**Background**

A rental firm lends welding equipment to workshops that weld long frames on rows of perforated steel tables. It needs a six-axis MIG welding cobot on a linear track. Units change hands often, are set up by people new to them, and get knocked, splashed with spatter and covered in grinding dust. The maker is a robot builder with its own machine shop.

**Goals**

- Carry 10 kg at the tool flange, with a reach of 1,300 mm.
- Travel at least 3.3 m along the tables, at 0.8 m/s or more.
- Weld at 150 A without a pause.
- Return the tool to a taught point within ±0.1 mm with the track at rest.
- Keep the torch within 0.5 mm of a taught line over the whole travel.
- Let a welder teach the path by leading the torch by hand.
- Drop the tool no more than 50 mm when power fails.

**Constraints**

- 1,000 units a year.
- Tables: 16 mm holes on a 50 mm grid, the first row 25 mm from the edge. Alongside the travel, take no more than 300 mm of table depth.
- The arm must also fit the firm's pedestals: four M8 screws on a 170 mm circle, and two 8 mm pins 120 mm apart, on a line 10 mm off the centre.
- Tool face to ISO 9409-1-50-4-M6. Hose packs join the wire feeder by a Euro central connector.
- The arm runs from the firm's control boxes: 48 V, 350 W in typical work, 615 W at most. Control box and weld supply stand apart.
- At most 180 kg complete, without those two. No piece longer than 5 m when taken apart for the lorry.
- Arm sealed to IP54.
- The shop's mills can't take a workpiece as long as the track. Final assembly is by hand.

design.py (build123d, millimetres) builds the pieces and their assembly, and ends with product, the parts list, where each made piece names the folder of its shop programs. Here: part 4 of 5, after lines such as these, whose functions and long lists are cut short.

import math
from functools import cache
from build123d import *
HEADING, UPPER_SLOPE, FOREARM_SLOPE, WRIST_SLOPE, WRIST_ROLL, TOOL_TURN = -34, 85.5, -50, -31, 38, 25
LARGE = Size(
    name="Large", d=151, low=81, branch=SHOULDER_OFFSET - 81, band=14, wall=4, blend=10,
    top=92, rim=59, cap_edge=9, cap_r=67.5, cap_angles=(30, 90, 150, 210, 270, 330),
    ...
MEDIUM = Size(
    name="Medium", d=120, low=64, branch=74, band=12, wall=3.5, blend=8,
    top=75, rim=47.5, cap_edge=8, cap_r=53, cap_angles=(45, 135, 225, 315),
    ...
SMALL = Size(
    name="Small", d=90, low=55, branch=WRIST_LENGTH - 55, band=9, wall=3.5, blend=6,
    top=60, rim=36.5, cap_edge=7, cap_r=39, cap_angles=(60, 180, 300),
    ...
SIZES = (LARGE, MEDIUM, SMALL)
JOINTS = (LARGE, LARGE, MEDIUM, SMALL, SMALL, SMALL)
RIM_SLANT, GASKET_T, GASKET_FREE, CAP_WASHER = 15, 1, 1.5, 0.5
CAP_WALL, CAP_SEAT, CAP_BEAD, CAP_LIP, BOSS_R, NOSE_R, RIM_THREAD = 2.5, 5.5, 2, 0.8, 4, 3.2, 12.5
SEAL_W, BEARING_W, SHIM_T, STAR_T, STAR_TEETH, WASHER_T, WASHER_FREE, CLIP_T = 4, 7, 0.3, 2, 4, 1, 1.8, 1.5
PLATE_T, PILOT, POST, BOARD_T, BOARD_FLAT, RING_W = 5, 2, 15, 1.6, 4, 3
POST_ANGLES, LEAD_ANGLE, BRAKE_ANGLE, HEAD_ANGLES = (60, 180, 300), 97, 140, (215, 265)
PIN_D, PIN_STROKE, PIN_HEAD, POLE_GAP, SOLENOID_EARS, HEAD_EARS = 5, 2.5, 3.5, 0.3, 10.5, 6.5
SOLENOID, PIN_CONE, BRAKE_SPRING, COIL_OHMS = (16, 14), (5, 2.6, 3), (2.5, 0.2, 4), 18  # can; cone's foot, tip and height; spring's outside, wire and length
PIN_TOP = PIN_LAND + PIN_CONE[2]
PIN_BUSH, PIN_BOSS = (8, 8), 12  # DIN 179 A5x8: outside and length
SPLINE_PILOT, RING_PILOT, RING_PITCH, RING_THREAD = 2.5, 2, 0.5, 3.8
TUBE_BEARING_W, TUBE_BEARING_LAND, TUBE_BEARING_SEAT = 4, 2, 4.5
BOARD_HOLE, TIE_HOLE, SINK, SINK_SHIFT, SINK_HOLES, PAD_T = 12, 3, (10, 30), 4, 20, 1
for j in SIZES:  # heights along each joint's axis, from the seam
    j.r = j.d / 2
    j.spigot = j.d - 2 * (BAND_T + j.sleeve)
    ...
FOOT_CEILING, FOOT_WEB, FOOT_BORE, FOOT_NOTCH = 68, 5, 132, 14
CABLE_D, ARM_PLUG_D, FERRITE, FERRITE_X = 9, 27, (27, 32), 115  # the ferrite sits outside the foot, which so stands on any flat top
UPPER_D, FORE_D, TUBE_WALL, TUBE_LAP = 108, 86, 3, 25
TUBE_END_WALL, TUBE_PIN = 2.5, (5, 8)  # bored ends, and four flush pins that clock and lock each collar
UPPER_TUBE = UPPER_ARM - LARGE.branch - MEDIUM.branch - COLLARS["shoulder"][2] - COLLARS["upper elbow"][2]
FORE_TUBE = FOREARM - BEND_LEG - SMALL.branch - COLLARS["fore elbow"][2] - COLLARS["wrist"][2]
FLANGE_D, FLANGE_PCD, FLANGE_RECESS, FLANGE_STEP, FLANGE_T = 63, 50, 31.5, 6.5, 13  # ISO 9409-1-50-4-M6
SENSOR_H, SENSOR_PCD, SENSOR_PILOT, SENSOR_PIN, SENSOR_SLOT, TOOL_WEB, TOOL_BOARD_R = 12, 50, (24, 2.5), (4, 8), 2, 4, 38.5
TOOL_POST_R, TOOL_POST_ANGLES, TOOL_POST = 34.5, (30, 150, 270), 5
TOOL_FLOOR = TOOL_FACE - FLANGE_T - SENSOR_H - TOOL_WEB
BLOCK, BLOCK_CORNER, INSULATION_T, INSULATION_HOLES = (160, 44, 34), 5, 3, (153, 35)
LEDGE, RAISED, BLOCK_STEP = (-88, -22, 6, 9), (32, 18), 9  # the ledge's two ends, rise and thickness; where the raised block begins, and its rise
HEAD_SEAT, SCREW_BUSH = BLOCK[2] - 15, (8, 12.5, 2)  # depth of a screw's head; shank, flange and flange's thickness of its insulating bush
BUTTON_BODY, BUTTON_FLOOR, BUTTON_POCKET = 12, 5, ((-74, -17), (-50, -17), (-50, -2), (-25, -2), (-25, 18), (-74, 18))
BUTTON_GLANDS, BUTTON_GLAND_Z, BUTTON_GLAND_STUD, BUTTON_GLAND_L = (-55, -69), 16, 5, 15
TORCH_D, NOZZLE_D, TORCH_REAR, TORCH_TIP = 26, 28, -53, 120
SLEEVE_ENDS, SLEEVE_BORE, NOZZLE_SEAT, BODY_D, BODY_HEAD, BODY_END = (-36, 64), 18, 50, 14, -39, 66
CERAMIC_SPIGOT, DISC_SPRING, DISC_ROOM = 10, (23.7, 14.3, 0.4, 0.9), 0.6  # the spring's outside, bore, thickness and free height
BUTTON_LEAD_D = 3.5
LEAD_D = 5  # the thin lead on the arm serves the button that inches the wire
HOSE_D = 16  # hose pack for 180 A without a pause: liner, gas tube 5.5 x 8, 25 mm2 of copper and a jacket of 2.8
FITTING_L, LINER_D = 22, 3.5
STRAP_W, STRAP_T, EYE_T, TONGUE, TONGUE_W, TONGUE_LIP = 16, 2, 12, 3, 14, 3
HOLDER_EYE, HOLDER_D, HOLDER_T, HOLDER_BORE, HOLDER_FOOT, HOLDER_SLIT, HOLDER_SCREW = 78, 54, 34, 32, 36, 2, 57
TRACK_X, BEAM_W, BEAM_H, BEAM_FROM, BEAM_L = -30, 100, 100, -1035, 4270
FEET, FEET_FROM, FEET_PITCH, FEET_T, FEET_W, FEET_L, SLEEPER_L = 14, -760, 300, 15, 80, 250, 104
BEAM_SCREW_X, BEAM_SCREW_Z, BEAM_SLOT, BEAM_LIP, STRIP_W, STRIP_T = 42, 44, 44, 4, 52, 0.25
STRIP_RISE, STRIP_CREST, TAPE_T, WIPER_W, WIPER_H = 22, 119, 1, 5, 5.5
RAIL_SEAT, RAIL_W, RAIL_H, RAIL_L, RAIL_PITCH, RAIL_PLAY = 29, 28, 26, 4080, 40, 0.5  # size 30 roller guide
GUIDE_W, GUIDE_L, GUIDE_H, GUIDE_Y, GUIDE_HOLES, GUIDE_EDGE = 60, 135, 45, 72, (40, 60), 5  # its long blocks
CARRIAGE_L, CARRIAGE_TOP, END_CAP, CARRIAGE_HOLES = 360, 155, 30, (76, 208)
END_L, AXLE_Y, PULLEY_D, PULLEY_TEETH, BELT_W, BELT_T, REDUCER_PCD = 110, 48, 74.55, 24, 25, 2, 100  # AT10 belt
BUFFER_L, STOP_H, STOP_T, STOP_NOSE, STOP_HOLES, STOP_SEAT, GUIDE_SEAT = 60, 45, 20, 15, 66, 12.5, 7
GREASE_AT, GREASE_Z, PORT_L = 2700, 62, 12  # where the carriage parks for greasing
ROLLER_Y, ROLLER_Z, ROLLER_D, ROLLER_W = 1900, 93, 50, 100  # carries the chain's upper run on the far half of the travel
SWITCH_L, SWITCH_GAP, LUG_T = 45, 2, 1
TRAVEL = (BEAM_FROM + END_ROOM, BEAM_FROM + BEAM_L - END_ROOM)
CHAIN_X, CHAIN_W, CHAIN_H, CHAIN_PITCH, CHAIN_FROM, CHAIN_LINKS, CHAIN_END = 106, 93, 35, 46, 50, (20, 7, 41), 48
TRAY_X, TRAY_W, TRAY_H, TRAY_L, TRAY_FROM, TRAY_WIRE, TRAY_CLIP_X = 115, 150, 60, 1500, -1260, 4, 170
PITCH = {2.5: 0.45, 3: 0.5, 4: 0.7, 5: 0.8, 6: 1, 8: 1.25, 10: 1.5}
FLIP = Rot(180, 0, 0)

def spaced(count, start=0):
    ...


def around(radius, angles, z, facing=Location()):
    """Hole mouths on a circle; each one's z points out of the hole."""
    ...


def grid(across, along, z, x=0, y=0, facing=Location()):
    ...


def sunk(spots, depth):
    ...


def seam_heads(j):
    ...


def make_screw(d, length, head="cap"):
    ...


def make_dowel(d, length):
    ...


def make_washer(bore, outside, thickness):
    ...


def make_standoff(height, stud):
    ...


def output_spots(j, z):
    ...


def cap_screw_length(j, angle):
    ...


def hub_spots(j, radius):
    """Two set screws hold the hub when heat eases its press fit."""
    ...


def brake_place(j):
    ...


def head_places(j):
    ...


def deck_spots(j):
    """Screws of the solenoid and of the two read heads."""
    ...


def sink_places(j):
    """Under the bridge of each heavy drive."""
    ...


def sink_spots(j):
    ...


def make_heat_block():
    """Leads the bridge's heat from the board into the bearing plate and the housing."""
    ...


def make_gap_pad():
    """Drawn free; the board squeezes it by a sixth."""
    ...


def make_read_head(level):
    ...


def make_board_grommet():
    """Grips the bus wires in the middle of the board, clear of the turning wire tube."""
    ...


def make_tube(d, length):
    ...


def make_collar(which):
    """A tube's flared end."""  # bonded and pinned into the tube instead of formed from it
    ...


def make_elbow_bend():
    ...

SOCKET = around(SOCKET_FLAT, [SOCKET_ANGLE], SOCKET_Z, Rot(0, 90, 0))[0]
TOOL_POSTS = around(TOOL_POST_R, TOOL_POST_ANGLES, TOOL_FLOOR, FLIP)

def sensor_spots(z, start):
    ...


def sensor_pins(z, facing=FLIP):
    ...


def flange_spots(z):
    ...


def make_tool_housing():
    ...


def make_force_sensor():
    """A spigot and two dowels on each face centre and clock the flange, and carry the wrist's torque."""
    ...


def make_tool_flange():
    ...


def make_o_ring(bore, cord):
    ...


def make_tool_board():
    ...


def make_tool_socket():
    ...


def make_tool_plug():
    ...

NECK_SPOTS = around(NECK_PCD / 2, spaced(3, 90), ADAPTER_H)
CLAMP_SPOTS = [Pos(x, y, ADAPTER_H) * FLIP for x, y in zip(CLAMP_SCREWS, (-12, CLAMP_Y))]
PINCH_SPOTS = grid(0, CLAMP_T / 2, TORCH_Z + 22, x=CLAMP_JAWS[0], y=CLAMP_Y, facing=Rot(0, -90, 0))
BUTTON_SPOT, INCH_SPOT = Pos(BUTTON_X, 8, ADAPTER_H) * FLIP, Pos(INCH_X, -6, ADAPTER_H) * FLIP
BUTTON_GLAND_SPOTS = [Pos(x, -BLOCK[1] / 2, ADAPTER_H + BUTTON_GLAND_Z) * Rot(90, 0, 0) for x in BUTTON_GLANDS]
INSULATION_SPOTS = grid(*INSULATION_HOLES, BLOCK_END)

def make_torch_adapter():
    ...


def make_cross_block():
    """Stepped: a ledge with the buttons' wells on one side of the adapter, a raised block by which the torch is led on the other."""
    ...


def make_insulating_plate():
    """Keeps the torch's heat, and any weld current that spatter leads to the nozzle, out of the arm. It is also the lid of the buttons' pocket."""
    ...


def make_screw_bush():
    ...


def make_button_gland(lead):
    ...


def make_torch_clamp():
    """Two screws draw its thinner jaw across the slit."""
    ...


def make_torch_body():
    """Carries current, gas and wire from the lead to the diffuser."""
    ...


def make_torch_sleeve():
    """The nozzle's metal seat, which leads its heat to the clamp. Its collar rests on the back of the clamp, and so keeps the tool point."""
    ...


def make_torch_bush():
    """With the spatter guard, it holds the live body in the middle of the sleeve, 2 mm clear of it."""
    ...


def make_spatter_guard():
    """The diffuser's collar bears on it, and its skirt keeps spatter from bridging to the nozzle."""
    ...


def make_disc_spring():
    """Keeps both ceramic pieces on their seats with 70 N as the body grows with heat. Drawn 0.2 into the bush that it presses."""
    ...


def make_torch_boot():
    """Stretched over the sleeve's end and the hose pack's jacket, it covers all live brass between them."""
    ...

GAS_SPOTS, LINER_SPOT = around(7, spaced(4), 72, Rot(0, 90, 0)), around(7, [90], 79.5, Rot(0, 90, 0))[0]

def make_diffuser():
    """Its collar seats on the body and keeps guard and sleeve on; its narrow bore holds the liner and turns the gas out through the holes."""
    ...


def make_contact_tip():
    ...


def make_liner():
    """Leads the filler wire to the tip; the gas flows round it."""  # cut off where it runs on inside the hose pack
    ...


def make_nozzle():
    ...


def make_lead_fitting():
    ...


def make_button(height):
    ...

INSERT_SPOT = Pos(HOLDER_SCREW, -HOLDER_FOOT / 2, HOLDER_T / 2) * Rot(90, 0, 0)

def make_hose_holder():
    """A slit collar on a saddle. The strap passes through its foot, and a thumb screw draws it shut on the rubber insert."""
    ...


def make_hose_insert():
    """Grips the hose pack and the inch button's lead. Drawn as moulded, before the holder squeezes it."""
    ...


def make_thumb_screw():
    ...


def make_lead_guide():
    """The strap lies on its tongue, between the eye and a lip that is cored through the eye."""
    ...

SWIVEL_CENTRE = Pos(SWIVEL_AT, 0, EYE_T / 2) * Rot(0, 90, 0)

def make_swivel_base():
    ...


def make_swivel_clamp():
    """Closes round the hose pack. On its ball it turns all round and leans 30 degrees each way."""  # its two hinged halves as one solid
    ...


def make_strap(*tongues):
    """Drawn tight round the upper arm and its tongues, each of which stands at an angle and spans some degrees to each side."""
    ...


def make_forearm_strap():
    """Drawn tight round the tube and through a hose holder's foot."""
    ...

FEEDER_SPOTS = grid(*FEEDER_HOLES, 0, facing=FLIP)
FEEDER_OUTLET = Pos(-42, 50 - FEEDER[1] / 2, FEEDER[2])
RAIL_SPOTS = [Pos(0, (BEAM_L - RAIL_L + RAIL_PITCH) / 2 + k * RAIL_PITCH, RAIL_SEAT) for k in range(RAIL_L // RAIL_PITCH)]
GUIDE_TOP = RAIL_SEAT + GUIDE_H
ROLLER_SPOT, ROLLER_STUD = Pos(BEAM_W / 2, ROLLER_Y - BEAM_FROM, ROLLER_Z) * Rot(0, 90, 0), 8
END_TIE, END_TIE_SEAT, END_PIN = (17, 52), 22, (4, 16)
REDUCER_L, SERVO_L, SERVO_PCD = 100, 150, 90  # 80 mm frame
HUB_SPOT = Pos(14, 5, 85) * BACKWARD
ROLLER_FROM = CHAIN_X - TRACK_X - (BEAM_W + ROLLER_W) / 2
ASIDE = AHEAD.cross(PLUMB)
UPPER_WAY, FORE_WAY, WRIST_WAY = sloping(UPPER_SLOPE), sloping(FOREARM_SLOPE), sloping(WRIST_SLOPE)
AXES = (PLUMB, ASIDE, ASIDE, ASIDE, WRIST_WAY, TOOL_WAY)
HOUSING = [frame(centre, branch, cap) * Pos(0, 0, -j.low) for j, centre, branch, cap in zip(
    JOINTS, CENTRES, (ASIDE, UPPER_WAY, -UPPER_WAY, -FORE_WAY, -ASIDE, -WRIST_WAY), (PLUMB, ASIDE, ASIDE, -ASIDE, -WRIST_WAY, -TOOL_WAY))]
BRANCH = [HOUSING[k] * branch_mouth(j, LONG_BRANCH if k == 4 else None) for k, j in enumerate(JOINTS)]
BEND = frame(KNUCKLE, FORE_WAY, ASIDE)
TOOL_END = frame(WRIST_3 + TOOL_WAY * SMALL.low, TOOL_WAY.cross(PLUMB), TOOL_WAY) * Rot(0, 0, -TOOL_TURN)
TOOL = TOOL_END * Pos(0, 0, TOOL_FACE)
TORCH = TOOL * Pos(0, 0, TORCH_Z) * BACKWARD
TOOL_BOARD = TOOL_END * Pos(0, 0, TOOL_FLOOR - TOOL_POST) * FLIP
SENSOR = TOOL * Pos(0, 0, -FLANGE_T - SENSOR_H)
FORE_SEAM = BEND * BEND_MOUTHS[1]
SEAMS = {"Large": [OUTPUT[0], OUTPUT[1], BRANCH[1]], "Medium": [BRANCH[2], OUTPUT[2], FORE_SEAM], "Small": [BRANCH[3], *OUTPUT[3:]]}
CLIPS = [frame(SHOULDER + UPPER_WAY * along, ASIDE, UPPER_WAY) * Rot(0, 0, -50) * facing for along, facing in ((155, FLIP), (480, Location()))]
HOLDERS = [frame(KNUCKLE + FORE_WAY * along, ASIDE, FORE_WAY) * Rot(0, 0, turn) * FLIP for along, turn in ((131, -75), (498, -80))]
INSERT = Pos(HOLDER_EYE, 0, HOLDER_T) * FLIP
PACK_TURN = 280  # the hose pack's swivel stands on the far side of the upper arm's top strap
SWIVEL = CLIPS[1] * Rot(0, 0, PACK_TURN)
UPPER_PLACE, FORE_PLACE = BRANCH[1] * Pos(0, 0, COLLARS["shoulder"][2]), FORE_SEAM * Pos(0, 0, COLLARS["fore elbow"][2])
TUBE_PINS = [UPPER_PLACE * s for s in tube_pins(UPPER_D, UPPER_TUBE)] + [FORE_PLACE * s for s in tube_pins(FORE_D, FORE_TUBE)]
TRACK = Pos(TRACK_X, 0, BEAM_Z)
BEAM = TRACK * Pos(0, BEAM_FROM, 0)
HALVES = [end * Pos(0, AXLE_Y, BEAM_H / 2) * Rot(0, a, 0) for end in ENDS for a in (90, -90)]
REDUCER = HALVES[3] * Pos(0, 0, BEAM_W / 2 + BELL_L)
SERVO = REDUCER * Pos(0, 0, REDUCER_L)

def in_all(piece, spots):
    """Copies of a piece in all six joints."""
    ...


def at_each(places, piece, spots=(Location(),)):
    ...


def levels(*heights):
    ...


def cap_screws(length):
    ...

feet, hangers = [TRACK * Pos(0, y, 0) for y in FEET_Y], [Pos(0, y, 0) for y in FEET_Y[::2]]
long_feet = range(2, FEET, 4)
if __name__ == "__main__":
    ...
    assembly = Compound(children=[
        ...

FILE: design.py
        *in_all(make_read_head(0), lambda j: head_places(j)[:1]),  # Motor encoder head
        *in_all(make_read_head(1), lambda j: head_places(j)[1:]),  # Output encoder head
        *in_all(make_screw(2.5, 6), lambda j: sunk(deck_spots(j), -1.5)),  # Deck screw
        *in_all(make_standoff(POST, PLATE_T), lambda j: around(j.post_r, POST_ANGLES, j.deck)),  # Standoff
        *in_all(make_screw(3, 6, "button"), lambda j: around(j.post_r, POST_ANGLES, j.board + BOARD_T)),  # Board screw
        *in_all(make_board_grommet(), lambda j: levels(j.board)),  # Board grommet
        *in_all(make_heat_block(), sink_places),  # Heat block
        *in_all(make_gap_pad(), lambda j: sunk(sink_places(j), PAD_T - POST)),  # Gap pad
        *in_all(make_screw(3, 10, "button"), sink_spots),  # Heat block screw
        *in_all(make_washer(3.2, 6, CAP_WASHER), lambda j: around(j.cap_r, j.cap_angles, j.low + j.top - CAP_SEAT)),  # Cap washer
        *cap_screws(20),  # Cap screw 20
        *cap_screws(35),  # Cap screw 35
        *cap_screws(40),  # Cap screw 40
        *cap_screws(50),  # Cap screw 50
        BRANCH[1] * make_collar("shoulder"),  # Shoulder collar-1
        UPPER_PLACE * make_tube(UPPER_D, UPPER_TUBE),  # Upper arm tube-1
        BRANCH[2] * make_collar("upper elbow"),  # Upper elbow collar-1
        BEND * make_elbow_bend(),  # Elbow bend-1
        FORE_SEAM * make_collar("fore elbow"),  # Fore elbow collar-1
        FORE_PLACE * make_tube(FORE_D, FORE_TUBE),  # Forearm tube-1
        BRANCH[3] * make_collar("wrist"),  # Wrist collar-1
        *at_each(sunk(TUBE_PINS, TUBE_PIN[1] + 0.1), make_dowel(*TUBE_PIN)),  # Tube pin
        TOOL_END * make_tool_housing(),  # Tool housing-1
        SENSOR * make_force_sensor(),  # Force sensor-1
        *at_each([SENSOR], make_dowel(*SENSOR_PIN), sunk(sensor_pins(0) + sensor_pins(SENSOR_H), SENSOR_PIN[1] / 2)),  # Sensor pin
        *at_each([TOOL_END], make_screw(4, 10), sensor_spots(TOOL_FLOOR, 60)),  # Sensor screw
        TOOL * make_tool_flange(),  # Tool flange-1
        *at_each([SENSOR], make_screw(4, 12), sensor_spots(6, 20)),  # Flange screw
        TOOL * Pos(0, 0, -10.2) * make_o_ring(61, 1.5),  # Flange seal-1
        TOOL_BOARD * make_tool_board(),  # Tool board-1
        *at_each([TOOL_END], make_standoff(TOOL_POST, PLATE_T), TOOL_POSTS),  # Tool standoff
        *at_each([TOOL_END], make_screw(3, 5, "button"), sunk(TOOL_POSTS, -TOOL_POST - BOARD_T)),  # Tool board screw
        TOOL_END * SOCKET * make_tool_socket(),  # Tool socket-1
        TOOL_END * SOCKET * make_tool_plug(),  # Tool plug-1
        TOOL * make_torch_adapter(),  # Torch adapter-1
        TOOL * around(FLANGE_PCD / 2, [270], -6)[0] * make_dowel(6, 12),  # Tool pin-1
        *at_each([TOOL], make_screw(6, 20), flange_spots(13)),  # Torch adapter screw
        TOOL * make_cross_block(),  # Cross block-1
        *at_each([TOOL], make_screw(6, 30), sunk(NECK_SPOTS, HEAD_SEAT - BLOCK[2]) + sunk(CLAMP_SPOTS, HEAD_SEAT)),  # Cross block screw
        TOOL * BUTTON_SPOT * make_button(12),  # Guiding button-1
        TOOL * INCH_SPOT * make_button(LEDGE[2]),  # Inch button-1
        TOOL * BUTTON_GLAND_SPOTS[0] * make_button_gland(BUTTON_LEAD_D),  # Guiding gland-1
        TOOL * BUTTON_GLAND_SPOTS[1] * make_button_gland(LEAD_D),  # Inch gland-1
        TOOL * make_insulating_plate(),  # Insulating plate-1
        *at_each([TOOL], make_screw(3, 10, "button"), sunk(INSULATION_SPOTS, -INSULATION_T)),  # Insulating plate screw
        *at_each([TOOL], make_screw_bush(), sunk(CLAMP_SPOTS, HEAD_SEAT)),  # Insulating bush
        TOOL * make_torch_clamp(),  # Torch clamp-1
        *at_each([TOOL], make_screw(5, 35), PINCH_SPOTS),  # Pinch screw
        TORCH * make_torch_body(),  # Torch body-1
        TORCH * make_torch_sleeve(),  # Torch sleeve-1
        TORCH * make_torch_bush(),  # Torch bush-1
        TORCH * make_spatter_guard(),  # Spatter guard-1
        TORCH * make_disc_spring(),  # Disc spring-1
        TORCH * make_diffuser(),  # Diffuser-1
        TORCH * make_contact_tip(),  # Contact tip-1
        TORCH * make_liner(),  # Liner-1
        TORCH * sunk([LINER_SPOT], 0.25)[0] * make_screw(3, 5, "set"),  # Liner screw-1
        TORCH * make_nozzle(),  # Nozzle-1
        TORCH * Pos(0, 0, TORCH_REAR) * make_lead_fitting(),  # Lead fitting-1
        TORCH * make_torch_boot(),  # Torch boot-1
        *at_each(HOLDERS, make_hose_holder()),  # Hose holder
        *at_each(HOLDERS, make_thumb_screw(), [INSERT_SPOT]),  # Insert screw
        *at_each(HOLDERS, make_hose_insert(), [INSERT]),  # Hose insert
        *at_each(HOLDERS, make_forearm_strap(), levels(HOLDER_T / 2)),  # Forearm strap
        SWIVEL * make_swivel_base(),  # Swivel base-1
        SWIVEL * make_swivel_clamp(),  # Swivel clamp-1
        *at_each(CLIPS, make_lead_guide()),  # Lead guide
        CLIPS[0] * Pos(0, 0, EYE_T + 0.5) * make_strap((0, 7.5)),  # Upper arm strap-1
        CLIPS[1] * Pos(0, 0, EYE_T + 0.5) * make_strap((0, 7.5), (PACK_TURN, 14.5)),  # Elbow strap-1
    ])

    # ============================================================ the parts list
    ALU, ALU_HARD, ALU_PROFILE, ALU_CAST, ALU_DIE = "aluminium 6061-T6", "aluminium 7075-T6", "aluminium 6063-T6", "aluminium A356", "aluminium A380"
    GREY, BLUE, BRIGHT = "#8c8985 paint", "#a9cdea plastic", "aluminium"
    pieces, joins, joints, couples, drives, springs, stops, order = {}, [], [], [], [], [], [], []

    def made(material, finish, *names, **more):
        pieces.update({name: {"folder": name.lower().replace(" ", "_"), "material": material, "finish": finish, **more} for name in names})

    def bought(name, what, material=None, finish=None, grams=None, **more):
        pieces[name] = {k: v for k, v in {"bought": what, "material": material, "finish": finish, "grams": grams, **more}.items() if v is not None}

    def point(place, x=0, y=0, z=0):
        return [round(v, 4) for v in (place * Pos(x, y, z)).position]

    def way(place, x=0, y=0, z=1):
        return [round(v, 7) for v in ((place * Pos(x, y, z)).position - place.position).normalized()]

    def threads(spots, d, depth, male=False, pitch=None):
        return [{"male": male, "d": d, "pitch": pitch or PITCH[d], "from": point(s), "to": point(s, z=-depth)} for s in spots]

    def some(name, count, batch=0):
        return [f"{name}-{batch * count + k + 1}" for k in range(count)]

    def put(copies, source=None, travel=None, **more):
        return {"put": [copies] if isinstance(copies, str) else copies, **({"from": source, "travel": travel} if source else {}), **more}

    STEEL, CHROME, STAINLESS = "alloy steel 42CrMo4", "bearing steel 100Cr6", "stainless steel 304"
    made(ALU_CAST, GREY, "Large housing", "Medium housing", "Small housing", "Long wrist housing", "Elbow bend")
    made(ALU, BRIGHT, "Foot", "Shoulder collar", "Upper elbow collar", "Fore elbow collar", "Wrist collar", "Upper arm tube", "Forearm tube", "Tool housing",
         "Cross block", "Torch clamp", "Adapter plate", "Stop block", "Belt clamp", "Belt tensioner", "Feeder shelf", "Heat block")
    made(ALU_DIE, BRIGHT, "End housing half", "Coupling housing")
    made(ALU_HARD, BRIGHT, "Tool flange")
    made(ALU_PROFILE, BRIGHT, "Beam", "Carriage", "Carriage cap", "Hose holder")
    made(ALU, "#1a1a1a paint", "Torch adapter", "Track foot", "Track sleeper")
    made("aluminium 5052-H32", BRIGHT, "End cover", "Ferrite strap")
    made("mild steel S235", "zinc steel", "Tray bracket")
    made("acetal (POM)", "light grey plastic", "Lead guide")
    made("rubber NBR", "black rubber", "Hose insert")
    made("case-hardening steel 16MnCr5", "blackened steel", "Brake pin")
    made("spring steel", "steel", "Brake spring")
    made("steel C45", "blackened steel", "Pulley axle")
    made("FR4", "green plastic", "Tool board")
    made("phenolic laminate", "grey plastic", "Insulating plate")
    for j, weights, motor in zip(SIZES, ((195, 430, 525, 760, 780, 1020, 295), (115, 210, 250, 375, 350, 490, 130), (68, 86, 126, 172, 150, 215, 40)), ("4.8 N m 21 A", "2 N m 13.5 A", "0.85 N m 5.7 A")):
        n, gear = j.name, f"strain wave reducer set, hat type, frame {j.frame}, 200/202 teeth" + (", rims to the arm maker's drawing" if j is SMALL else "")
        roller = f"sealed crossed roller bearing {j.roller_bore}x{j.gear_d}x{j.roller_w + 1}, to the arm maker's drawing"
        motor = f"frameless servo motor {j.stator_d}x{j.stack} 48 V {motor}"
        ball = f"BEARING {j.bearing}" if j is not LARGE else f"ball bearing {j.bearing}-2RS {j.shaft}x{j.bearing_d}x{BEARING_W}"
        made("PC-ABS", BLUE, f"{n} cap")
        made("rubber NBR", "black rubber", f"{n} seam band")
        made("foam", "black rubber", f"{n} cap gasket")
        made("acetal (POM)", "dark grey plastic", f"{n} slide ring")
        made(ALU_HARD, BRIGHT, f"{n} output flange", f"{n} rotor hub")
        made(ALU_DIE, BRIGHT, f"{n} bearing plate")
        made(ALU, BRIGHT, f"{n} wire tube", threads=threads(levels(j.rings[1] + RING_PILOT + RING_W), j.journal, RING_THREAD, True, RING_PITCH))
        made(STEEL, "steel", f"{n} motor shaft", threads=threads(levels(j.rings[0] + RING_W), j.shaft, RING_THREAD, True, RING_PITCH))
        made("spring steel", "blackened steel", f"{n} brake star")
        made("FR4", "green plastic", f"{n} drive board")
        for name, grams in zip(("flexspline", "wave generator", "circular spline"), weights):
            bought(f"{n} {name}", gear, STEEL, "steel", grams)
        bought(f"{n} roller bearing outer", roller, CHROME, "steel", weights[3])
        bought(f"{n} roller bearing inner", roller, CHROME, "steel", weights[4], threads=threads(output_spots(j, j.spline_w), j.screw, j.roller_w - 4))
        bought(f"{n} stator", motor, "copper", "copper", weights[5])
        bought(f"{n} rotor", motor, "steel C45", "blackened steel", weights[6])
        for name, grams in (("outer", 20), ("inner", 10)):
            bought(f"{n} shaft bearing {name}", ball, *((CHROME, "steel", grams) if j is LARGE else ()))
        bought(f"{n} output seal", f"radial lip seal {j.nose}x{j.nose_seal}x{SEAL_W}", "rubber NBR", "black rubber", 2)
        bought(f"{n} motor seal", f"radial lip seal {j.shaft}x{j.seal_d}x{SEAL_W}", "rubber NBR", "black rubber", 2)
        bought(f"{n} wave washer", f"wave spring washer {j.seat_d + 0.4}x{j.washer_d}, {j.waves} waves, {WASHER_FREE} free, pressed to {WASHER_T}", "spring steel", "steel", flexible=True)
        bought(f"{n} snap ring", f"flat-wire snap ring for a {j.seat_d} mm shaft", "spring steel", "blackened steel", round(j.seat_d / 7), flexible=True)
        bought(f"{n} bearing shim", f"shim ring {j.bearing_d - 5}x{j.bearing_d}x{SHIM_T}", "spring steel", "steel")
        bought(f"{n} motor encoder ring", f"magnetic encoder ring, incremental, {j.ring_d}x{RING_W}, on a hub M{j.shaft}x{RING_PITCH}", STAINLESS, "blackened steel", 14,
               threads=threads(levels(RING_W), j.shaft, RING_W, False, RING_PITCH))
        bought(f"{n} output encoder ring", f"magnetic encoder ring, absolute, {j.ring_d}x{RING_W}, on a hub M{j.journal}x{RING_PITCH}", STAINLESS, "blackened steel", 18,
               threads=threads(levels(RING_PILOT + RING_W), j.journal, RING_W, False, RING_PITCH))
        for name, share in (("outer", 0.18), ("inner", 0.1)):
            bought(f"{n} tube bearing {name}", f"ball bearing {j.tube_bearing}-2Z {j.journal}x{j.tube_bearing_d}x{TUBE_BEARING_W}", CHROME, "steel", round(share * j.journal, 1))
        bought(f"{n} gear screw", f"ISO4762 M{j.screw}x{j.gear_screw}")
        bought(f"{n} output screw", f"ISO4762 M{j.screw}x{j.output_screw}")
        bought(f"{n} plate screw", f"ISO4762 M{j.ear_screw}x10")
        bought(f"{n} seam screw", f"ISO10642 M{j.screw}x{j.seam_screw}")
    # Every screw but the earth screws and those of the plastic caps goes in with medium thread locker.
    for name, size in {"Track foot screw": "8x20", "Rail screw": "8x25", "Guide screw": "8x16", "Carriage cap screw": "5x30", "Belt clamp screw": "4x12",
                       "Tension screw": "6x80", "Earth screw": "6x10", "Shelf screw": "8x40", "Feeder screw": "6x30",
                       "Adapter plate screw": "8x40", "End housing screw": "6x120", "End tie screw": "6x40", "Reducer screw": "6x110", "Servo screw": "5x20", "Hub screw": "5x16",
                       "Stop block screw": "5x40", "Tray bracket screw": "6x16", "Chain screw": "5x16", "Foot screw": "8x30", "Deck screw": "2.5x6",
                       "Sensor screw": "4x10", "Flange screw": "4x12", "Torch adapter screw": "6x20", "Cross block screw": "6x30", "Pinch screw": "5x35",
                       **{f"Cap screw {n}": f"3x{n}" for n in (20, 35, 40, 50)}}.items():
        bought(name, f"ISO4762 M{size}", finish="blackened steel" if name == "Adapter plate screw" else None)
    for name, what in {"End cover screw": "ISO7380 M6x12", "Tray clip screw": "ISO7380 M5x12", "Board screw": "ISO7380 M3x6", "Tool board screw": "ISO7380 M3x5",
                       "Strip screw": "ISO4026 M5x10", "Rotor set screw": "ISO4026 M3x6", "Liner screw": "ISO4026 M3x5",
                       "Tension port plug": f"ISO4026 M8x{PORT_L}", "Grease port plug": f"ISO4026 M8x{PORT_L}", "End pin": "ISO2338 {}x{}".format(*END_PIN), "Sensor pin": "ISO2338 4x8",
                       "Gland screw": "ISO7380 M3x8", "Ferrite screw": "ISO7380 M3x8", "Foot earth screw": "ISO7380 M4x6", "Heat block screw": "ISO7380 M3x10", "Insulating plate screw": "ISO7380 M3x10",
                       "Switch nut": "ISO4035 M8x1", "Foot pin": "ISO2338 8x20", "Tool pin": "ISO2338 6x12", "Tensioner pin": "ISO2338 6x40", "Flange seal": "ORING 61x1.5"}.items():
        bought(name, what)
    bought("Gland", f"EMC cable gland with round flange, for a {CABLE_D} mm screened cable", "brass C360", "nickel", 30)
    bought("Ferrite", f"snap-on ferrite core for a {CABLE_D} mm cable", "PA6", "black plastic", 50)
    bought("Notch grommet", f"slit cable grommet {FOOT_NOTCH}x{FOOT_NOTCH}, bore {CABLE_D}", "rubber EPDM", "black rubber", 3)
    bought("Board grommet", f"slit cable grommet for a {BOARD_HOLE} mm hole, bore 4.4", "silicone", "black rubber", 1)
    bought("Gap pad", f"self-adhesive thermal gap pad {SINK[0]}x{SINK[1]}, 5 W/mK", "silicone", "grey rubber", 1)
    bought("Brake bush", f"hardened drill bush DIN 179 A{PIN_D}x{PIN_BUSH[1]}", CHROME, "steel", 2)
    bought("Pole shim", f"brass shim washer {PIN_CONE[0] + 0.2}x6.1x{POLE_GAP}", "brass C260", "brass")
    bought("Tube pin", "grooved pin ISO 8740 5x8", "stainless steel 303", "stainless steel", 1.2)
    bought("Coupling", "backlash-free elastomer jaw coupling, size 24, 60 N m, keyed bore 20 and keyed stub 20", ALU, BRIGHT, 550)
    ROLLER = f"support roller {ROLLER_D}x{ROLLER_W} for energy chains, on a stub axle M8"
    bought("Roller axle", ROLLER, "steel C45", "zinc steel", 105, threads=threads([Location()], 8, ROLLER_STUD, True))
    bought("Chain roller", ROLLER, "acetal (POM)", "light grey plastic", 260)
    bought("Wire feeder", "enclosed four-roll MIG wire feeder 42 V 100 W with gas valve, for 200 mm spools, with 5 kg of 0.9 wire", "PA6-GF30", "dark grey plastic", 11000,
           threads=threads(FEEDER_SPOTS, 6, 12) + threads(sunk([FEEDER_OUTLET], -14), 33, 14, True, 2))
    bought("Torch plug", "Euro central connector for a MIG hose pack", "PA6-GF30", "black plastic", 180, threads=threads(levels(14), 33, 12, False, 2))
    bought("Torch boot", f"insulating bend relief boot for a MIG torch, {TORCH_D} to {HOSE_D}", "silicone", "black rubber", 25)
    GUIDE, GEARBOX, MOTOR = f"profile rail roller guide size 30, matched rails of {RAIL_L // 2}, holes every {RAIL_PITCH}, two long blocks of {GUIDE_L}", "planetary gearbox 80, 10:1, square flange", "AC servo motor 230 V 750 W 2.4 N m with brake and absolute encoder"
    bought("Rail", GUIDE, CHROME, "steel", 9130)
    bought("Guide block", GUIDE, CHROME, "steel", 1160, threads=threads(grid(*GUIDE_HOLES, GUIDE_TOP), 8, 10))
    bought("Axle bearing outer", "ball bearing 6006-2RS 30x55x13", CHROME, "steel", 80)
    bought("Axle bearing inner", "ball bearing 6006-2RS 30x55x13", CHROME, "steel", 36)
    bought("Pulley", f"timing pulley AT10, {PULLEY_TEETH} teeth, flanged", "steel C45", "steel", 760)
    bought("Belt", f"timing belt {BELT_W} AT10, steel cord", "TPU", "black rubber", 1360)
    bought("Reducer case", GEARBOX, STEEL, "blackened steel", 1900, threads=threads(around(SERVO_PCD / 2, spaced(4), REDUCER_L), 5, 14))
    bought("Reducer output", GEARBOX, STEEL, "steel", 800)
    bought("Reducer input", GEARBOX, STEEL, "steel", 200, threads=threads(sunk([HUB_SPOT], 5.75), 5, 14))
    bought("Servo case", MOTOR, ALU, "black paint", 2400)
    bought("Servo rotor", MOTOR, "steel C45", "steel", 800)
    bought("Cover strip", f"stainless cover strip {STRIP_W}x{STRIP_T}, cut to length", "stainless spring steel 301", "chrome", 440, flexible=True)
    bought("Glide tape", f"self-adhesive felt tape 25x{TAPE_T}, cut to length", "felt", "black rubber")
    bought("Strip wiper", f"felt strip {WIPER_W}x{WIPER_H}, cut to length", "felt", "black rubber")
    bought("Chain spacer", f"spacer 5.3x10x{TRAY_WIRE}", "mild steel S235", "zinc steel", 2)
    bought("Cap washer", f"nylon sealing washer 3.2x6x{CAP_WASHER}", "PA6", "white plastic")
    bought("Buffer", f"rubber buffer 40x{BUFFER_L} with M8 stud", "rubber NR", "black rubber", 100, threads=threads([Location()], 8, 16, True))
    bought("Home switch", "inductive proximity sensor M8 24 V, 4 mm range", STAINLESS, "stainless steel", 20, threads=threads(levels(SWITCH_L), 8, SWITCH_L, True, 1))
    bought("Wire tray", f"wire mesh cable tray {TRAY_W}x{TRAY_H}x{TRAY_L}", "mild steel S235", "zinc steel", 1870)
    bought("Tray clip", "hold-down clip for wire tray", "mild steel S235", "zinc steel", 16)
    bought("Energy chain", f"energy chain {CHAIN_W}x{CHAIN_H}, pitch {CHAIN_PITCH}, R100", "PA6-GF30", "black plastic", 2900)
    for name in ("Fixed", "Moving"):
        bought(f"{name} chain end", f"{name.lower()} end link with strain relief comb, for energy chain", "PA6-GF30", "black plastic", 80)
    bought("Arm plug", "M23 hybrid cable connector, 2 + PE 25 A and 3 signal pins, screen on the shell", "zinc", "nickel", 130)
    bought("Brake solenoid", f"pull solenoid coil 12 V, 1 W holding (8 W for the pull), {SOLENOID[0]} mm, conical pole, flanged", "mild steel S235", "zinc steel", 18)
    bought("Motor encoder head", "magnetic read head, incremental, 3.3 V", "PBT-GF30", "black plastic", 2)
    bought("Output encoder head", "magnetic read head, absolute 20 bit, 3.3 V", "PBT-GF30", "black plastic", 2)
    for name, height in (("Standoff", POST), ("Tool standoff", TOOL_POST)):
        bought(name, f"hexagon spacer M3x{height}, male-female", "brass C360", "brass", round(height / 6),
               threads=threads([Location()], 3, PLATE_T, True) + threads(levels(height), 3, min(7, height - 0.8)))
    bought("Force sensor", "six-axis force and torque sensor 100 N 10 N m, 3.3 V", ALU_HARD, BRIGHT, 90, threads=threads(sensor_spots(0, 60), 4, 7.5))
    bought("Tool socket", "M8 panel connector, 8 pins", "brass C360", "nickel", 6, threads=threads([Location()], 8, 6, True, 1) + threads(levels(8), 8, 6, True, 1))
    bought("Tool plug", "M8 angled cable connector, 8 pins", "TPU", "black plastic", 8, threads=threads(levels(8), 8, 5.5, False, 1))
    for name, *kind in (("Guiding button", "PA6-GF30", "black plastic"), ("Inch button", STAINLESS, "stainless steel")):
        bought(name, "push button M16 24 V, sealed, short body" + ", flat head" * (name == "Inch button"), *kind, 12, threads=threads([Location()], 16, BUTTON_BODY, True, 1))
    for name, size in (("Guiding gland", BUTTON_LEAD_D), ("Inch gland", LEAD_D)):
        bought(name, f"cable gland M8 for a {size} mm cable", "brass C360", "nickel", 7, threads=threads([Location()], 8, BUTTON_GLAND_STUD, True))
    bought("Insulating bush", f"insulating shoulder bush for M6, shank {SCREW_BUSH[0]}", "phenolic laminate", "grey plastic", 1)
    GUN = f"air-cooled MIG machine torch 180 A, straight, shank {TORCH_D}"
    bought("Torch body", GUN, "brass C360", "brass", 110, threads=threads([Pos(0, 0, BODY_END), Pos(0, 0, TORCH_REAR) * FLIP], 10, 12))
    bought("Torch sleeve", GUN, "brass C360", "blackened brass", 240, threads=threads(levels(SLEEVE_ENDS[1]), 24, SLEEVE_ENDS[1] - NOZZLE_SEAT, True, 1.5))
    bought("Diffuser", "MIG gas diffuser M10, for M6 tips", "brass C360", "brass", 35,
           threads=threads([Pos(0, 0, 56) * FLIP], 10, 10, True) + threads([Pos(0, 0, 96)], 6, 10) + threads([LINER_SPOT], 3, 5))
    bought("Nozzle", "MIG gas nozzle M24x1.5, black nickel plated against spatter", "brass C360", "blackened brass", 120, threads=threads([Pos(0, 0, NOZZLE_SEAT) * FLIP], 24, 18, False, 1.5))
    bought("Torch bush", f"ceramic shoulder bush {BODY_D}x{SLEEVE_BORE}", "ceramic", "white plastic", 7)
    bought("Spatter guard", f"ceramic spatter guard for a MIG torch, seat {BODY_D}x{SLEEVE_BORE}", "ceramic", "white plastic", 9)
    bought("Disc spring", "disc spring {}x{}x{}, {} free".format(*DISC_SPRING), "stainless spring steel 301", "stainless steel", 1, flexible=True)
    for name, grams in (("base", 9), ("clamp", 16)):
        bought(f"Swivel {name}", f"ball-jointed swivel clamp for a {HOSE_D} mm hose pack, on a saddle for straps", "PA6-GF30", "black plastic", grams)
    bought("Contact tip", "MIG contact tip M6x28, 0.9", "copper", "copper", 9, threads=threads(levels(96), 6, 8, True))
    bought("Liner", f"MIG wire liner 1.5x{LINER_D}", "spring steel", "steel", 9)
    bought("Lead fitting", "crimp fitting M10 for a 25 mm2 coaxial hose pack", "brass C360", "brass", 25, threads=threads(levels(10), 10, 10, True))
    bought("Insert screw", "knurled thumb screw DIN 464 M5x30", "free-cutting steel 11SMnPb30", "blackened steel", 18, threads=threads([Location()], 5, 30, True))
    bought("Elbow strap", f"hook-and-loop strap {STRAP_W} wide, long, for a {UPPER_D} tube", "fabric", "black rubber", 7)
    bought("Forearm strap", f"hook-and-loop strap {STRAP_W} wide, for a {FORE_D} tube", "fabric", "black rubber", 6)
    bought("Upper arm strap", f"hook-and-loop strap {STRAP_W} wide, for a {UPPER_D} tube", "fabric", "black rubber", 7)

    # ============================================================ the track
    X, Y, Z, LEFT, NEAR, BELOW = [1, 0, 0], [0, 1, 0], [0, 0, 1], [-1, 0, 0], [0, -1, 0], [0, 0, -1]
    LINKS = ("carriage", "shoulder", "upper arm", "forearm", "wrist 1", "wrist 2", "tool")
    bodies = {"frame": ["Beam-1"], **{link: [] for link in LINKS}}
    bodies["carriage"] += ["Carriage-1", "Adapter plate-1", "Foot-1", "Gland-1", "Energy chain-1", "Moving chain end-1", *some("Chain screw", 2, 1), *some("Guide block", 2),
                           *some("Guide screw", 8), *some("Carriage cap", 2), *some("Carriage cap screw", 4), *some("Belt clamp", 2),
                           *some("Belt tensioner", 2), *some("Tension screw", 4), *some("Tensioner pin", 4), *some("Strip wiper", 2), "Glide tape-1",
                           *some("Belt clamp screw", 8), *some("Adapter plate screw", 4), *some("Foot screw", 4), *some("Foot pin", 2),
                           *some("Gland screw", 2), *some("Foot earth screw", 4), "Ferrite-1", "Ferrite strap-1", *some("Ferrite screw", 2), "Notch grommet-1",
                           "Feeder shelf-1", *some("Shelf screw", 4), "Wire feeder-1", *some("Feeder screw", 4), "Torch plug-1"]
    bodies["chain roller"] = ["Chain roller-1"]
    joints.append({"name": "chain roller", "type": "hinge", "on": "frame", "moves": "chain roller", "at": point(BEAM * ROLLER_SPOT, z=ROLLER_FROM + ROLLER_W / 2), "axis": X})
    joints.append({"name": "track", "type": "slide", "on": "frame", "moves": "carriage", "at": point(TRACK, z=RAIL_SEAT + RAIL_H), "axis": Y, "range": list(TRAVEL)})
    stops += [{"joint": "track", "at": TRAVEL[k], "between": [f"Carriage cap-{k + 1}", f"Buffer-{k + 1}"]} for k in (0, 1)]
    drives.append({"joint": "track", "by": ["Servo case-1", "Servo rotor-1"], "rated": 590, "peak": 1500, "speed": 1000, "brake": True})
    table_feet = some("Track foot", len(long_feet)) + some("Track sleeper", FEET - len(long_feet))
    # The rail is pushed against the beam's rib while its screws are drawn tight.
    order += [put("Beam-1"), put(table_feet, BELOW, 30), put(some("Track foot screw", 2 * FEET), BELOW, 40),
              put("Rail-1", Z, 90), put("Rail-2", Z, 90), put(some("Rail screw", len(RAIL_SPOTS)), Z, 100),
              {"group": "carriage", "steps": [put("Carriage-1"), put(some("Guide block", 2), BELOW, 30), put(some("Guide screw", 8), Z, 110), put("Glide tape-1", NEAR, CARRIAGE_L),
                                              put(some("Tensioner pin", 2), NEAR, 30), put(some("Tensioner pin", 2, 1), Y, 30),
                                              put("Belt tensioner-1", NEAR, 40), put(some("Tension screw", 2), NEAR, 90), put("Belt tensioner-2", Y, 40), put(some("Tension screw", 2, 1), Y, 90)]},
              put("@carriage", NEAR, CARRIAGE_L - BEAM_FROM)]
    for k, name in enumerate(("idler", "drive pulley")):
        halves, outer, inner = (some(n, 2, k) for n in ("End housing half", "Axle bearing outer", "Axle bearing inner"))
        axle, pulley, ties = f"Pulley axle-{k + 1}", f"Pulley-{k + 1}", some("End tie screw", 2, k)
        bodies[name], sides = [axle, pulley, *inner], [way(half) for half in HALVES[2 * k:]]
        joins += [[pulley, axle, "press"], *[[a, axle, "press"] for a in inner], *[[pin, halves[0], "press"] for pin in some("End pin", 2, k)]]
        joints.append({"name": name, "type": "hinge", "on": "frame", "moves": name, "at": point(HALVES[2 * k]), "axis": X})
        order += [{"group": f"{name} end", "steps": [
            put(axle), put(pulley, sides[1], 60), *[put([outer[n], inner[n]], sides[n], 30) for n in (0, 1)],
            put(halves[0], sides[0], 50), put(some("End pin", 2, k), sides[1], 30), put(halves[1], sides[1], 50), *[put(ties[n], sides[n], 80) for n in (0, 1)]]},
            put(f"@{name} end", (NEAR, Y)[k], 40), put(some("End housing screw", 4, k), (NEAR, Y)[k], 140)]
    bodies["drive pulley"] += ["Coupling-1", "Reducer output-1"]
    bodies["servo rotor"] = ["Servo rotor-1", "Reducer input-1", "Hub screw-1"]
    joins.append(["Energy chain-1", "Moving chain end-1", "linked"])
    joins += [["Arm plug-1", "Wire tray-2", "rests"], ["Ferrite-1", "Adapter plate-1", "rests"], ["Reducer input-1", "Servo rotor-1", "clamp"], ["Glide tape-1", "Carriage-1", "glue"],
              *[[f"Strip wiper-{k}", f"Carriage cap-{k}", "glue"] for k in (1, 2)],
              *[[pin, "Adapter plate-1", "press"] for pin in some("Foot pin", 2)], *[[pin, "Carriage-1", "press"] for pin in some("Tensioner pin", 4)]]
    joins += [["Coupling-1", shaft, "press"] for shaft in ("Reducer output-1", "Pulley axle-2")]  # transition fits that can be drawn off; the keys carry the torque

    joints.append({"name": "servo rotor", "type": "hinge", "on": "frame", "moves": "servo rotor", "at": point(SERVO), "axis": X})
    couples += [{"follows": "drive pulley", "drive": "track", "ratio": -36 / PULLEY_TEETH, "between": ["Pulley-2", "Belt clamp-2"], "belt": "Belt-1"},
                {"follows": "idler", "drive": "drive pulley", "between": ["Pulley-1", "Pulley-2"], "belt": "Belt-1"},
                {"follows": "servo rotor", "drive": "drive pulley", "ratio": 10, "between": ["Reducer input-1", "Reducer output-1"], "unit": True}]
    order += [put("Belt-1", in_place="threaded"), put(some("Belt clamp", 2), Z, 40), put(some("Belt clamp screw", 8), Z, 40),
              {"group": "reducer", "steps": [put(["Reducer case-1", "Reducer output-1", "Reducer input-1"]), put("Hub screw-1", way(REDUCER * HUB_SPOT), 70)]},
              put("Coupling-1", LEFT, 70), put("Coupling housing-1", LEFT, 100), put("@reducer", LEFT, 70), put(some("Reducer screw", 4), LEFT, 130),
              put(["Servo case-1", "Servo rotor-1"], LEFT, 60), put(some("Servo screw", 4), LEFT, 180), put("Cover strip-1", in_place="threaded")]
    for k, side in enumerate(map(way, HALVES[:3])):
        order += [put(f"End cover-{k + 1}", side, 20), put(some("End cover screw", 4, k), side, 30)]
    for k, (outward, inward) in enumerate(((NEAR, Y), (Y, NEAR))):
        order += [{"group": f"carriage cap {k + 1}", "steps": [put(f"Carriage cap-{k + 1}"), put(f"Strip wiper-{k + 1}", BELOW, 20)]},
                  put(f"@carriage cap {k + 1}", Z, 70), put(some("Carriage cap screw", 2, k), outward, 60), put(f"Stop block-{k + 1}", Z, 30),
                  put(some("Stop block screw", 2, k), Z, 60), put(some("Strip screw", 2, k), Z, 50), put(f"Buffer-{k + 1}", inward, 30),
                  put(some("Tension port plug", 4, k), outward, 30)]
    order += [put("Home switch-1", X, 30), put("Switch nut-1", X, 40), put("Earth screw-1", X, 20), put(some("Grease port plug", 2), LEFT, 30),
              put("Adapter plate-1", Z, 30), put(some("Adapter plate screw", 4), Z, 60), put(some("Foot pin", 2), Z, 30),
              put(some("Tray bracket", len(hangers)), X, 30), put(some("Tray bracket screw", 2 * len(hangers)), X, 30), put(some("Wire tray", 3), path=[[0, 0, 40], [200, 0, 0]]),
              put(some("Tray clip", len(hangers)), Z, 70), put(some("Tray clip screw", len(hangers)), Z, 70),
              put(some("Chain spacer", 2), Z, 70), put("Fixed chain end-1", Z, 70), put(some("Chain screw", 2), Z, 70), put("Moving chain end-1", Y, 80), put(some("Chain screw", 2, 1), BELOW, 60),
              put("Energy chain-1", in_place="opened"), put(["Roller axle-1", "Chain roller-1"], X, 30),
              {"group": "foot", "steps": [put("Foot-1"), put("Gland-1", BELOW, 90), put(some("Gland screw", 2), BELOW, 90), put(some("Foot earth screw", 4), Z, 50),
                                          put("Notch grommet-1", BELOW, 30)]},  # the arm's lead goes in on the bench, before the grommet
              put("@foot", Z, 40), put("Ferrite-1", Z, 40), put(some("Foot screw", 4), Z, 130),
              put("Ferrite strap-1", Z, 40), put(some("Ferrite screw", 2), Z, 40), put("Arm plug-1", Z, 200)]

    # ============================================================ the six joints
    NAMES = ("base", "shoulder", "elbow", "wrist 1", "wrist 2", "wrist 3")
    CASES = ("Large housing-1", "Large housing-2", "Medium housing-1", "Small housing-1", "Long wrist housing-1", "Small housing-2")
    ANGLES = (HEADING, UPPER_SLOPE, FOREARM_SLOPE - UPPER_SLOPE, WRIST_SLOPE - FOREARM_SLOPE + 90, WRIST_ROLL + 90, -TOOL_TURN)  # from each joint's own zero
    RANGES = (360, 360, 165, 360, 360, 360)  # each way; the elbow's module turns 360 too, but at 167 the wrist lies against the shoulder
    RATINGS = {"Large": (300, 330, 120), "Medium": (135, 150, 180), "Small": (38, 56, 180)}  # N m steady, N m peak, degrees a second
    closing, lengths = [], []

    def own(k, name):
        return f"{JOINTS[k].name} {name}-{JOINTS[:k].count(JOINTS[k]) + 1}"

    for k, (j, name, place, case) in enumerate(zip(JOINTS, NAMES, HOUSING, CASES)):
        several = lambda piece, count: some(f"{j.name} {piece}", count, JOINTS[:k].count(j))
        (cap, gasket, slide, flex, wave, spline, race_out, race_in, flange, tube, seal_out, seal_in, shaft, hub, rotor, stator, star, washer, clip, plate,
         shim, ring_motor, ring_out, board) = (own(k, piece) for piece in (
            "cap", "cap gasket", "slide ring", "flexspline", "wave generator", "circular spline", "roller bearing outer", "roller bearing inner", "output flange",
            "wire tube", "output seal", "motor seal", "motor shaft", "rotor hub", "rotor", "stator", "brake star", "wave washer", "snap ring", "bearing plate",
            "bearing shim", "motor encoder ring", "output encoder ring", "drive board"))
        coil, pin, spring, head_motor, head_out = (f"{piece}-{k + 1}" for piece in ("Brake solenoid", "Brake pin", "Brake spring", "Motor encoder head", "Output encoder head"))
        tube_outer, tube_inner = own(k, "tube bearing outer"), own(k, "tube bearing inner")
        guide, pole, grommet = f"Brake bush-{k + 1}", f"Pole shim-{k + 1}", f"Board grommet-{k + 1}"
        sinks, pads, sink_screws = (some(piece, count * len(sink_places(j)), k) for piece, count in (("Heat block", 1), ("Gap pad", 1), ("Heat block screw", 2)))
        outer, inner = several("shaft bearing outer", 2), several("shaft bearing inner", 2)
        gear_screws, output_screws, plate_screws = several("gear screw", j.count), several("output screw", j.count), several("plate screw", 4)
        deck_screws, posts, board_screws, rim_screws = some("Deck screw", 6, k), some("Standoff", 3, k), some("Board screw", 3, k), []
        set_screws, rim_washers = some("Rotor set screw", 2, k), some("Cap washer", len(lengths) + len(j.cap_angles))[len(lengths):]
        for angle in j.cap_angles:
            lengths.append(cap_screw_length(j, angle))
            rim_screws.append(f"Cap screw {lengths[-1]}-{lengths.count(lengths[-1])}")
        # Base and shoulder stand on their outputs and turn their housings; the other four turn their outputs.
        home, far = (LINKS[k + 1], LINKS[k]) if k < 2 else (LINKS[k], LINKS[k + 1])
        bodies[home] += [case, cap, gasket, slide, flex, race_out, seal_in, stator, plate, shim, board, coil, spring, head_motor, head_out, guide, pole, grommet,
                         *outer, *gear_screws, *plate_screws, *deck_screws, *posts, *board_screws, *rim_washers, *rim_screws, *sinks, *pads, *sink_screws]
        bodies[far] += [spline, race_in, flange, tube, tube_inner, seal_out, ring_out, *output_screws]
        bodies[f"{name} rotor"] = [shaft, hub, rotor, wave, washer, clip, ring_motor, tube_outer, *inner, *set_screws]
        bodies[f"{name} brake"], bodies[f"{name} star"] = [pin], [star]
        rear, front, brake = way(place), way(place, z=-1), place * brake_place(j)
        joints += [{"name": name, "type": "hinge", "on": LINKS[k], "moves": LINKS[k + 1], "at": point(place), "axis": list(AXES[k]), "range": [-RANGES[k] - ANGLES[k], RANGES[k] - ANGLES[k]]},
                   {"name": f"{name} rotor", "type": "hinge", "on": home, "moves": f"{name} rotor", "at": point(place, z=j.iron), "axis": list(AXES[k])},
                   {"name": f"{name} slip", "type": "hinge", "on": f"{name} rotor", "moves": f"{name} star", "at": point(place, z=j.star), "axis": list(AXES[k]), "holds_by": [washer, star]},
                   {"name": f"{name} brake", "type": "slide", "on": home, "moves": f"{name} brake", "at": point(brake), "axis": front, "range": [0, PIN_STROKE]}]
        stops += [{"joint": f"{name} brake", "at": 0, "between": [pin, pole]}, {"joint": f"{name} brake", "at": PIN_STROKE, "between": [pin, guide]}]
        springs.append({"copy": spring, "from": [home, point(brake, z=PIN_TOP + BRAKE_SPRING[2])], "to": [f"{name} brake", point(brake, z=PIN_TOP)]})
        couples.append({"follows": f"{name} rotor", "drive": name, "ratio": -101 if k < 2 else 101, "between": [wave, spline], "unit": True})
        drives += [{"joint": name, "by": [stator, rotor], **dict(zip(("rated", "peak", "speed"), RATINGS[j.name])), "brake": True}]
        joins += [[stator, case, "glue"], [rotor, hub, "glue"], [tube, flange, "glue"], [tube_outer, shaft, "glue"], [pole, coil, "glue"], [clip, hub, "snap"],
                  *[[*pair, "glue"] for pair in zip(pads, sinks)],
                  *[[a, b, "press"] for a, b in ((hub, shaft), (wave, shaft), (inner[0], shaft), (inner[1], shaft), (guide, plate),
                                                 (seal_in, case), (seal_out, flange), (slide, case))]]
        order += [
            {"group": f"{name} shaft", "steps": [put(hub), put(rotor, front, 40), put(washer, rear, 20), put(star, rear, 20), put(clip, rear, 20), put(shaft, front, 80),
                                                 *[put(screw, way(place * spot), 20) for screw, spot in zip(set_screws, hub_spots(j, 0))],
                                                 put([outer[0], inner[0]], front, 70), put([outer[1], inner[1]], rear, 30)]},
            {"group": f"{name} plate", "steps": [put(plate), put(guide, rear, 20), *([put(sinks, rear, 20), put(sink_screws, front, 20)] if sinks else [])]},
            {"group": f"{name} solenoid", "steps": [put(coil), put(pole, front, 20)]},
            {"group": f"{name} output", "steps": [put(flange), put(tube, front, 150), put(seal_out, rear, 140)]},
            {"group": f"{name} joint", "steps": [
                put(case), put(stator, rear, 140), put(f"@{name} shaft", rear, 190), put(seal_in, front, 60), put(shim, rear, 80), put(f"@{name} plate", rear, 80), put(plate_screws, rear, 80),
                put(pin, rear, 80), put(spring, rear, 80), put(f"@{name} solenoid", rear, 80),
                put(flex, front, 60), put([race_out, race_in], front, 60), put(gear_screws, front, 70), put(wave, front, 40), put(spline, front, 40), put(slide, front, 20),
                put(f"@{name} output", front, 150), put(output_screws, front, 50), put(ring_motor, rear, 70), put([tube_outer, tube_inner], rear, 70), put(ring_out, rear, 70),
                put([head_motor, head_out], rear, 70), put(deck_screws, rear, 80),
                put(posts, rear, 80), *[put(pad, rear, 80) for pad in pads], put(board, rear, 60), put(grommet, rear, 30), put(board_screws, rear, 60)]}]
        closing += [put(gasket, rear, 50), put(cap, rear, 60), put(rim_washers, rear, 20), put(rim_screws, rear, 60)]

    # ============================================================ the arm, from the foot out
    def seam(j, index, link):
        """Screws and band of one seam."""
        mouth, band, screws = SEAMS[j.name][index], f"{j.name} seam band-{index + 1}", some(f"{j.name} seam screw", j.count, index)
        bodies[link] += [band, *screws]
        return [*[put(screw, way(mouth * spot), 16) for screw, spot in zip(screws, seam_heads(j))],
                put(band, in_place="threaded")]  # the closed ring waits on the link beside the seam, and is then stretched over the screws

    TUBES = {"upper arm": ("Upper arm tube-1", "Shoulder collar-1", "Upper elbow collar-1", UPPER_WAY), "forearm": ("Forearm tube-1", "Fore elbow collar-1", "Wrist collar-1", FORE_WAY)}
    for k, (link, (tube, first, last, along)) in enumerate(TUBES.items()):
        pins = some("Tube pin", 8, k)
        bodies[link] += [tube, first, last, *pins]
        joins += [[first, tube, "glue"], [last, tube, "glue"], *[[pin, (first, last)[n // 4], "press"] for n, pin in enumerate(pins)]]
        order.append({"group": f"{link} tube", "steps": [put(tube), put(first, list(-along), 40), put(last, list(along), 40),
                                                         *[put(pin, way(spot), 15) for pin, spot in zip(pins, TUBE_PINS[8 * k:])]]})
    bodies["upper arm"] += [*some("Lead guide", 2), "Upper arm strap-1", "Elbow strap-1", "Swivel base-1"]
    bodies["forearm"] += ["Elbow bend-1", *some("Hose holder", 2), *some("Hose insert", 2), *some("Insert screw", 2), *some("Forearm strap", 2)]
    bodies["hose swivel"] = ["Swivel clamp-1"]
    joints.append({"name": "hose swivel", "type": "ball", "on": "upper arm", "moves": "hose swivel", "at": point(SWIVEL * SWIVEL_CENTRE), "axis": way(SWIVEL * SWIVEL_CENTRE), "slack": True})
    bodies["tool"] += [*(f"{name}-1" for name in (
        "Tool housing", "Force sensor", "Tool flange", "Flange seal", "Tool board", "Tool socket", "Tool plug", "Torch adapter", "Tool pin", "Cross block",
        "Guiding button", "Inch button", "Torch boot", "Torch clamp", "Torch body", "Torch sleeve", "Diffuser", "Contact tip", "Liner", "Liner screw", "Nozzle", "Lead fitting",
        "Guiding gland", "Inch gland", "Insulating plate", "Torch bush", "Spatter guard", "Disc spring")), *some("Insulating plate screw", 4), *some("Insulating bush", 2), *some("Pinch screw", 2),
        *some("Sensor pin", 4), *some("Sensor screw", 4), *some("Flange screw", 4), *some("Tool standoff", 3), *some("Tool board screw", 3), *some("Torch adapter screw", 4), *some("Cross block screw", 5)]
    joins += [["Tool pin-1", "Tool flange-1", "press"], ["Torch clamp-1", "Torch sleeve-1", "clamp"],
              ["Torch boot-1", "Torch sleeve-1", "press"], *[[pin, "Force sensor-1", "press"] for pin in some("Sensor pin", 4)]]
    out, back, tip, tail = way(TOOL), way(TOOL, z=-1), way(TORCH), way(TORCH, z=-1)
    order += [
        {"group": "trunk", "steps": [put("@base joint"), put("@shoulder joint", list(ASIDE), 40), *seam(LARGE, 1, "shoulder")]},
        put("@trunk", Z, 40), *seam(LARGE, 0, "carriage"),
        put("@upper arm tube", list(UPPER_WAY), 40), *seam(LARGE, 2, "upper arm"),
        put("@elbow joint", list(UPPER_WAY), 40), *seam(MEDIUM, 0, "upper arm"),
        {"group": "forearm", "steps": [put("Elbow bend-1"), put("@forearm tube", list(FORE_WAY), 40), *seam(MEDIUM, 2, "forearm")]},
        put("@forearm", list(-ASIDE), 40), *seam(MEDIUM, 1, "forearm"),
        put("@wrist 1 joint", list(FORE_WAY), 40), *seam(SMALL, 0, "forearm"),
        put("@wrist 2 joint", list(ASIDE), 40), *seam(SMALL, 1, "wrist 1"),
        put("@wrist 3 joint", list(WRIST_WAY), 40), *seam(SMALL, 2, "wrist 2"),
        {"group": "sensor", "steps": [put("Force sensor-1"), put(some("Sensor pin", 2), back, 15), put(some("Sensor pin", 2, 1), out, 15), put("Tool flange-1", out, 20),
                                      put("Flange seal-1", out, 20), put(some("Flange screw", 4), back, 30)]},
        {"group": "tool end", "steps": [put("Tool housing-1"), put("@sensor", out, 40), put(some("Sensor screw", 4), back, 60), put(some("Tool standoff", 3), back, 60),
                                        put("Tool board-1", back, 50), put(some("Tool board screw", 3), back, 50), put("Tool socket-1", way(TOOL_END * SOCKET), 20)]},
        put("@tool end", out, 40), *seam(SMALL, 3, "tool"), *closing,
        put("Tool pin-1", out, 20), put("Torch adapter-1", out, 20), put(some("Torch adapter screw", 4), out, 90),
        {"group": "bracket", "steps": [put("Cross block-1"), put(["Guiding button-1", "Inch button-1"], back, 40), put("Guiding gland-1", tail, 20), put("Inch gland-1", tail, 20)]},
        put("@bracket", out, 30), put(some("Cross block screw", 3), out, 50), put("Tool plug-1", way(TOOL_END * SOCKET), 20),
        put("Insulating plate-1", out, 20), put(some("Insulating plate screw", 4), out, 20),
        put(some("Insulating bush", 2), back, 60), put("Torch clamp-1", out, 20), put("Cross block screw-4", back, 58), put("Cross block screw-5", back, 70),
        {"group": "torch", "steps": [put("Torch body-1"), put("Disc spring-1", tip, 120), put("Torch bush-1", tip, 120), put("Torch sleeve-1", tip, 120), put("Spatter guard-1", tip, 20),
                                     put("Diffuser-1", tip, 20), put("Contact tip-1", tip, 20),
                                     put("Lead fitting-1", tail, 20), put("Liner-1", tail, 170), put("Liner screw-1", way(TORCH * LINER_SPOT), 20), put("Torch boot-1", tail, 60)]},
        put("@torch", tail, 150), put("Nozzle-1", tip, 80), put(some("Pinch screw", 2), way(TOOL * PINCH_SPOTS[0]), 50)]
    # The straps are drawn tight and close on themselves by hook and loop
    for k, place in enumerate(HOLDERS, 1):
        holder, insert, strap = f"Hose holder-{k}", f"Hose insert-{k}", f"Forearm strap-{k}"
        joins += [[holder, insert, "clamp"], [strap, holder, "tie"], [strap, "Forearm tube-1", "tie"]]
        order += [{"group": f"holder {k}", "steps": [put(holder), put(insert, way(place), 40), put(f"Insert screw-{k}", way(place * INSERT_SPOT), 40)]},
                  put(f"@holder {k}", way(place, 1, 0, 0), 30), put(strap, in_place="wound")]
    joins.append(["Elbow strap-1", "Swivel base-1", "tie"])
    order.append(put(["Swivel base-1", "Swivel clamp-1"], way(SWIVEL, 1, 0, 0), 30))
    for place, guide, strap in zip(CLIPS, some("Lead guide", 2), ("Upper arm strap-1", "Elbow strap-1")):
        joins += [[strap, guide, "tie"], [strap, "Upper arm tube-1", "tie"]]
        order += [put(guide, way(place, 1, 0, 0), 30), put(strap, in_place="wound")]
    order += [{"group": "feeder", "steps": [put("Wire feeder-1"), put("Feeder shelf-1", BELOW, 20), put(some("Feeder screw", 4), BELOW, 40)]},
              put("@feeder", Z, 40), put(some("Shelf screw", 4), Z, 60), put("Torch plug-1", Z, 30)]
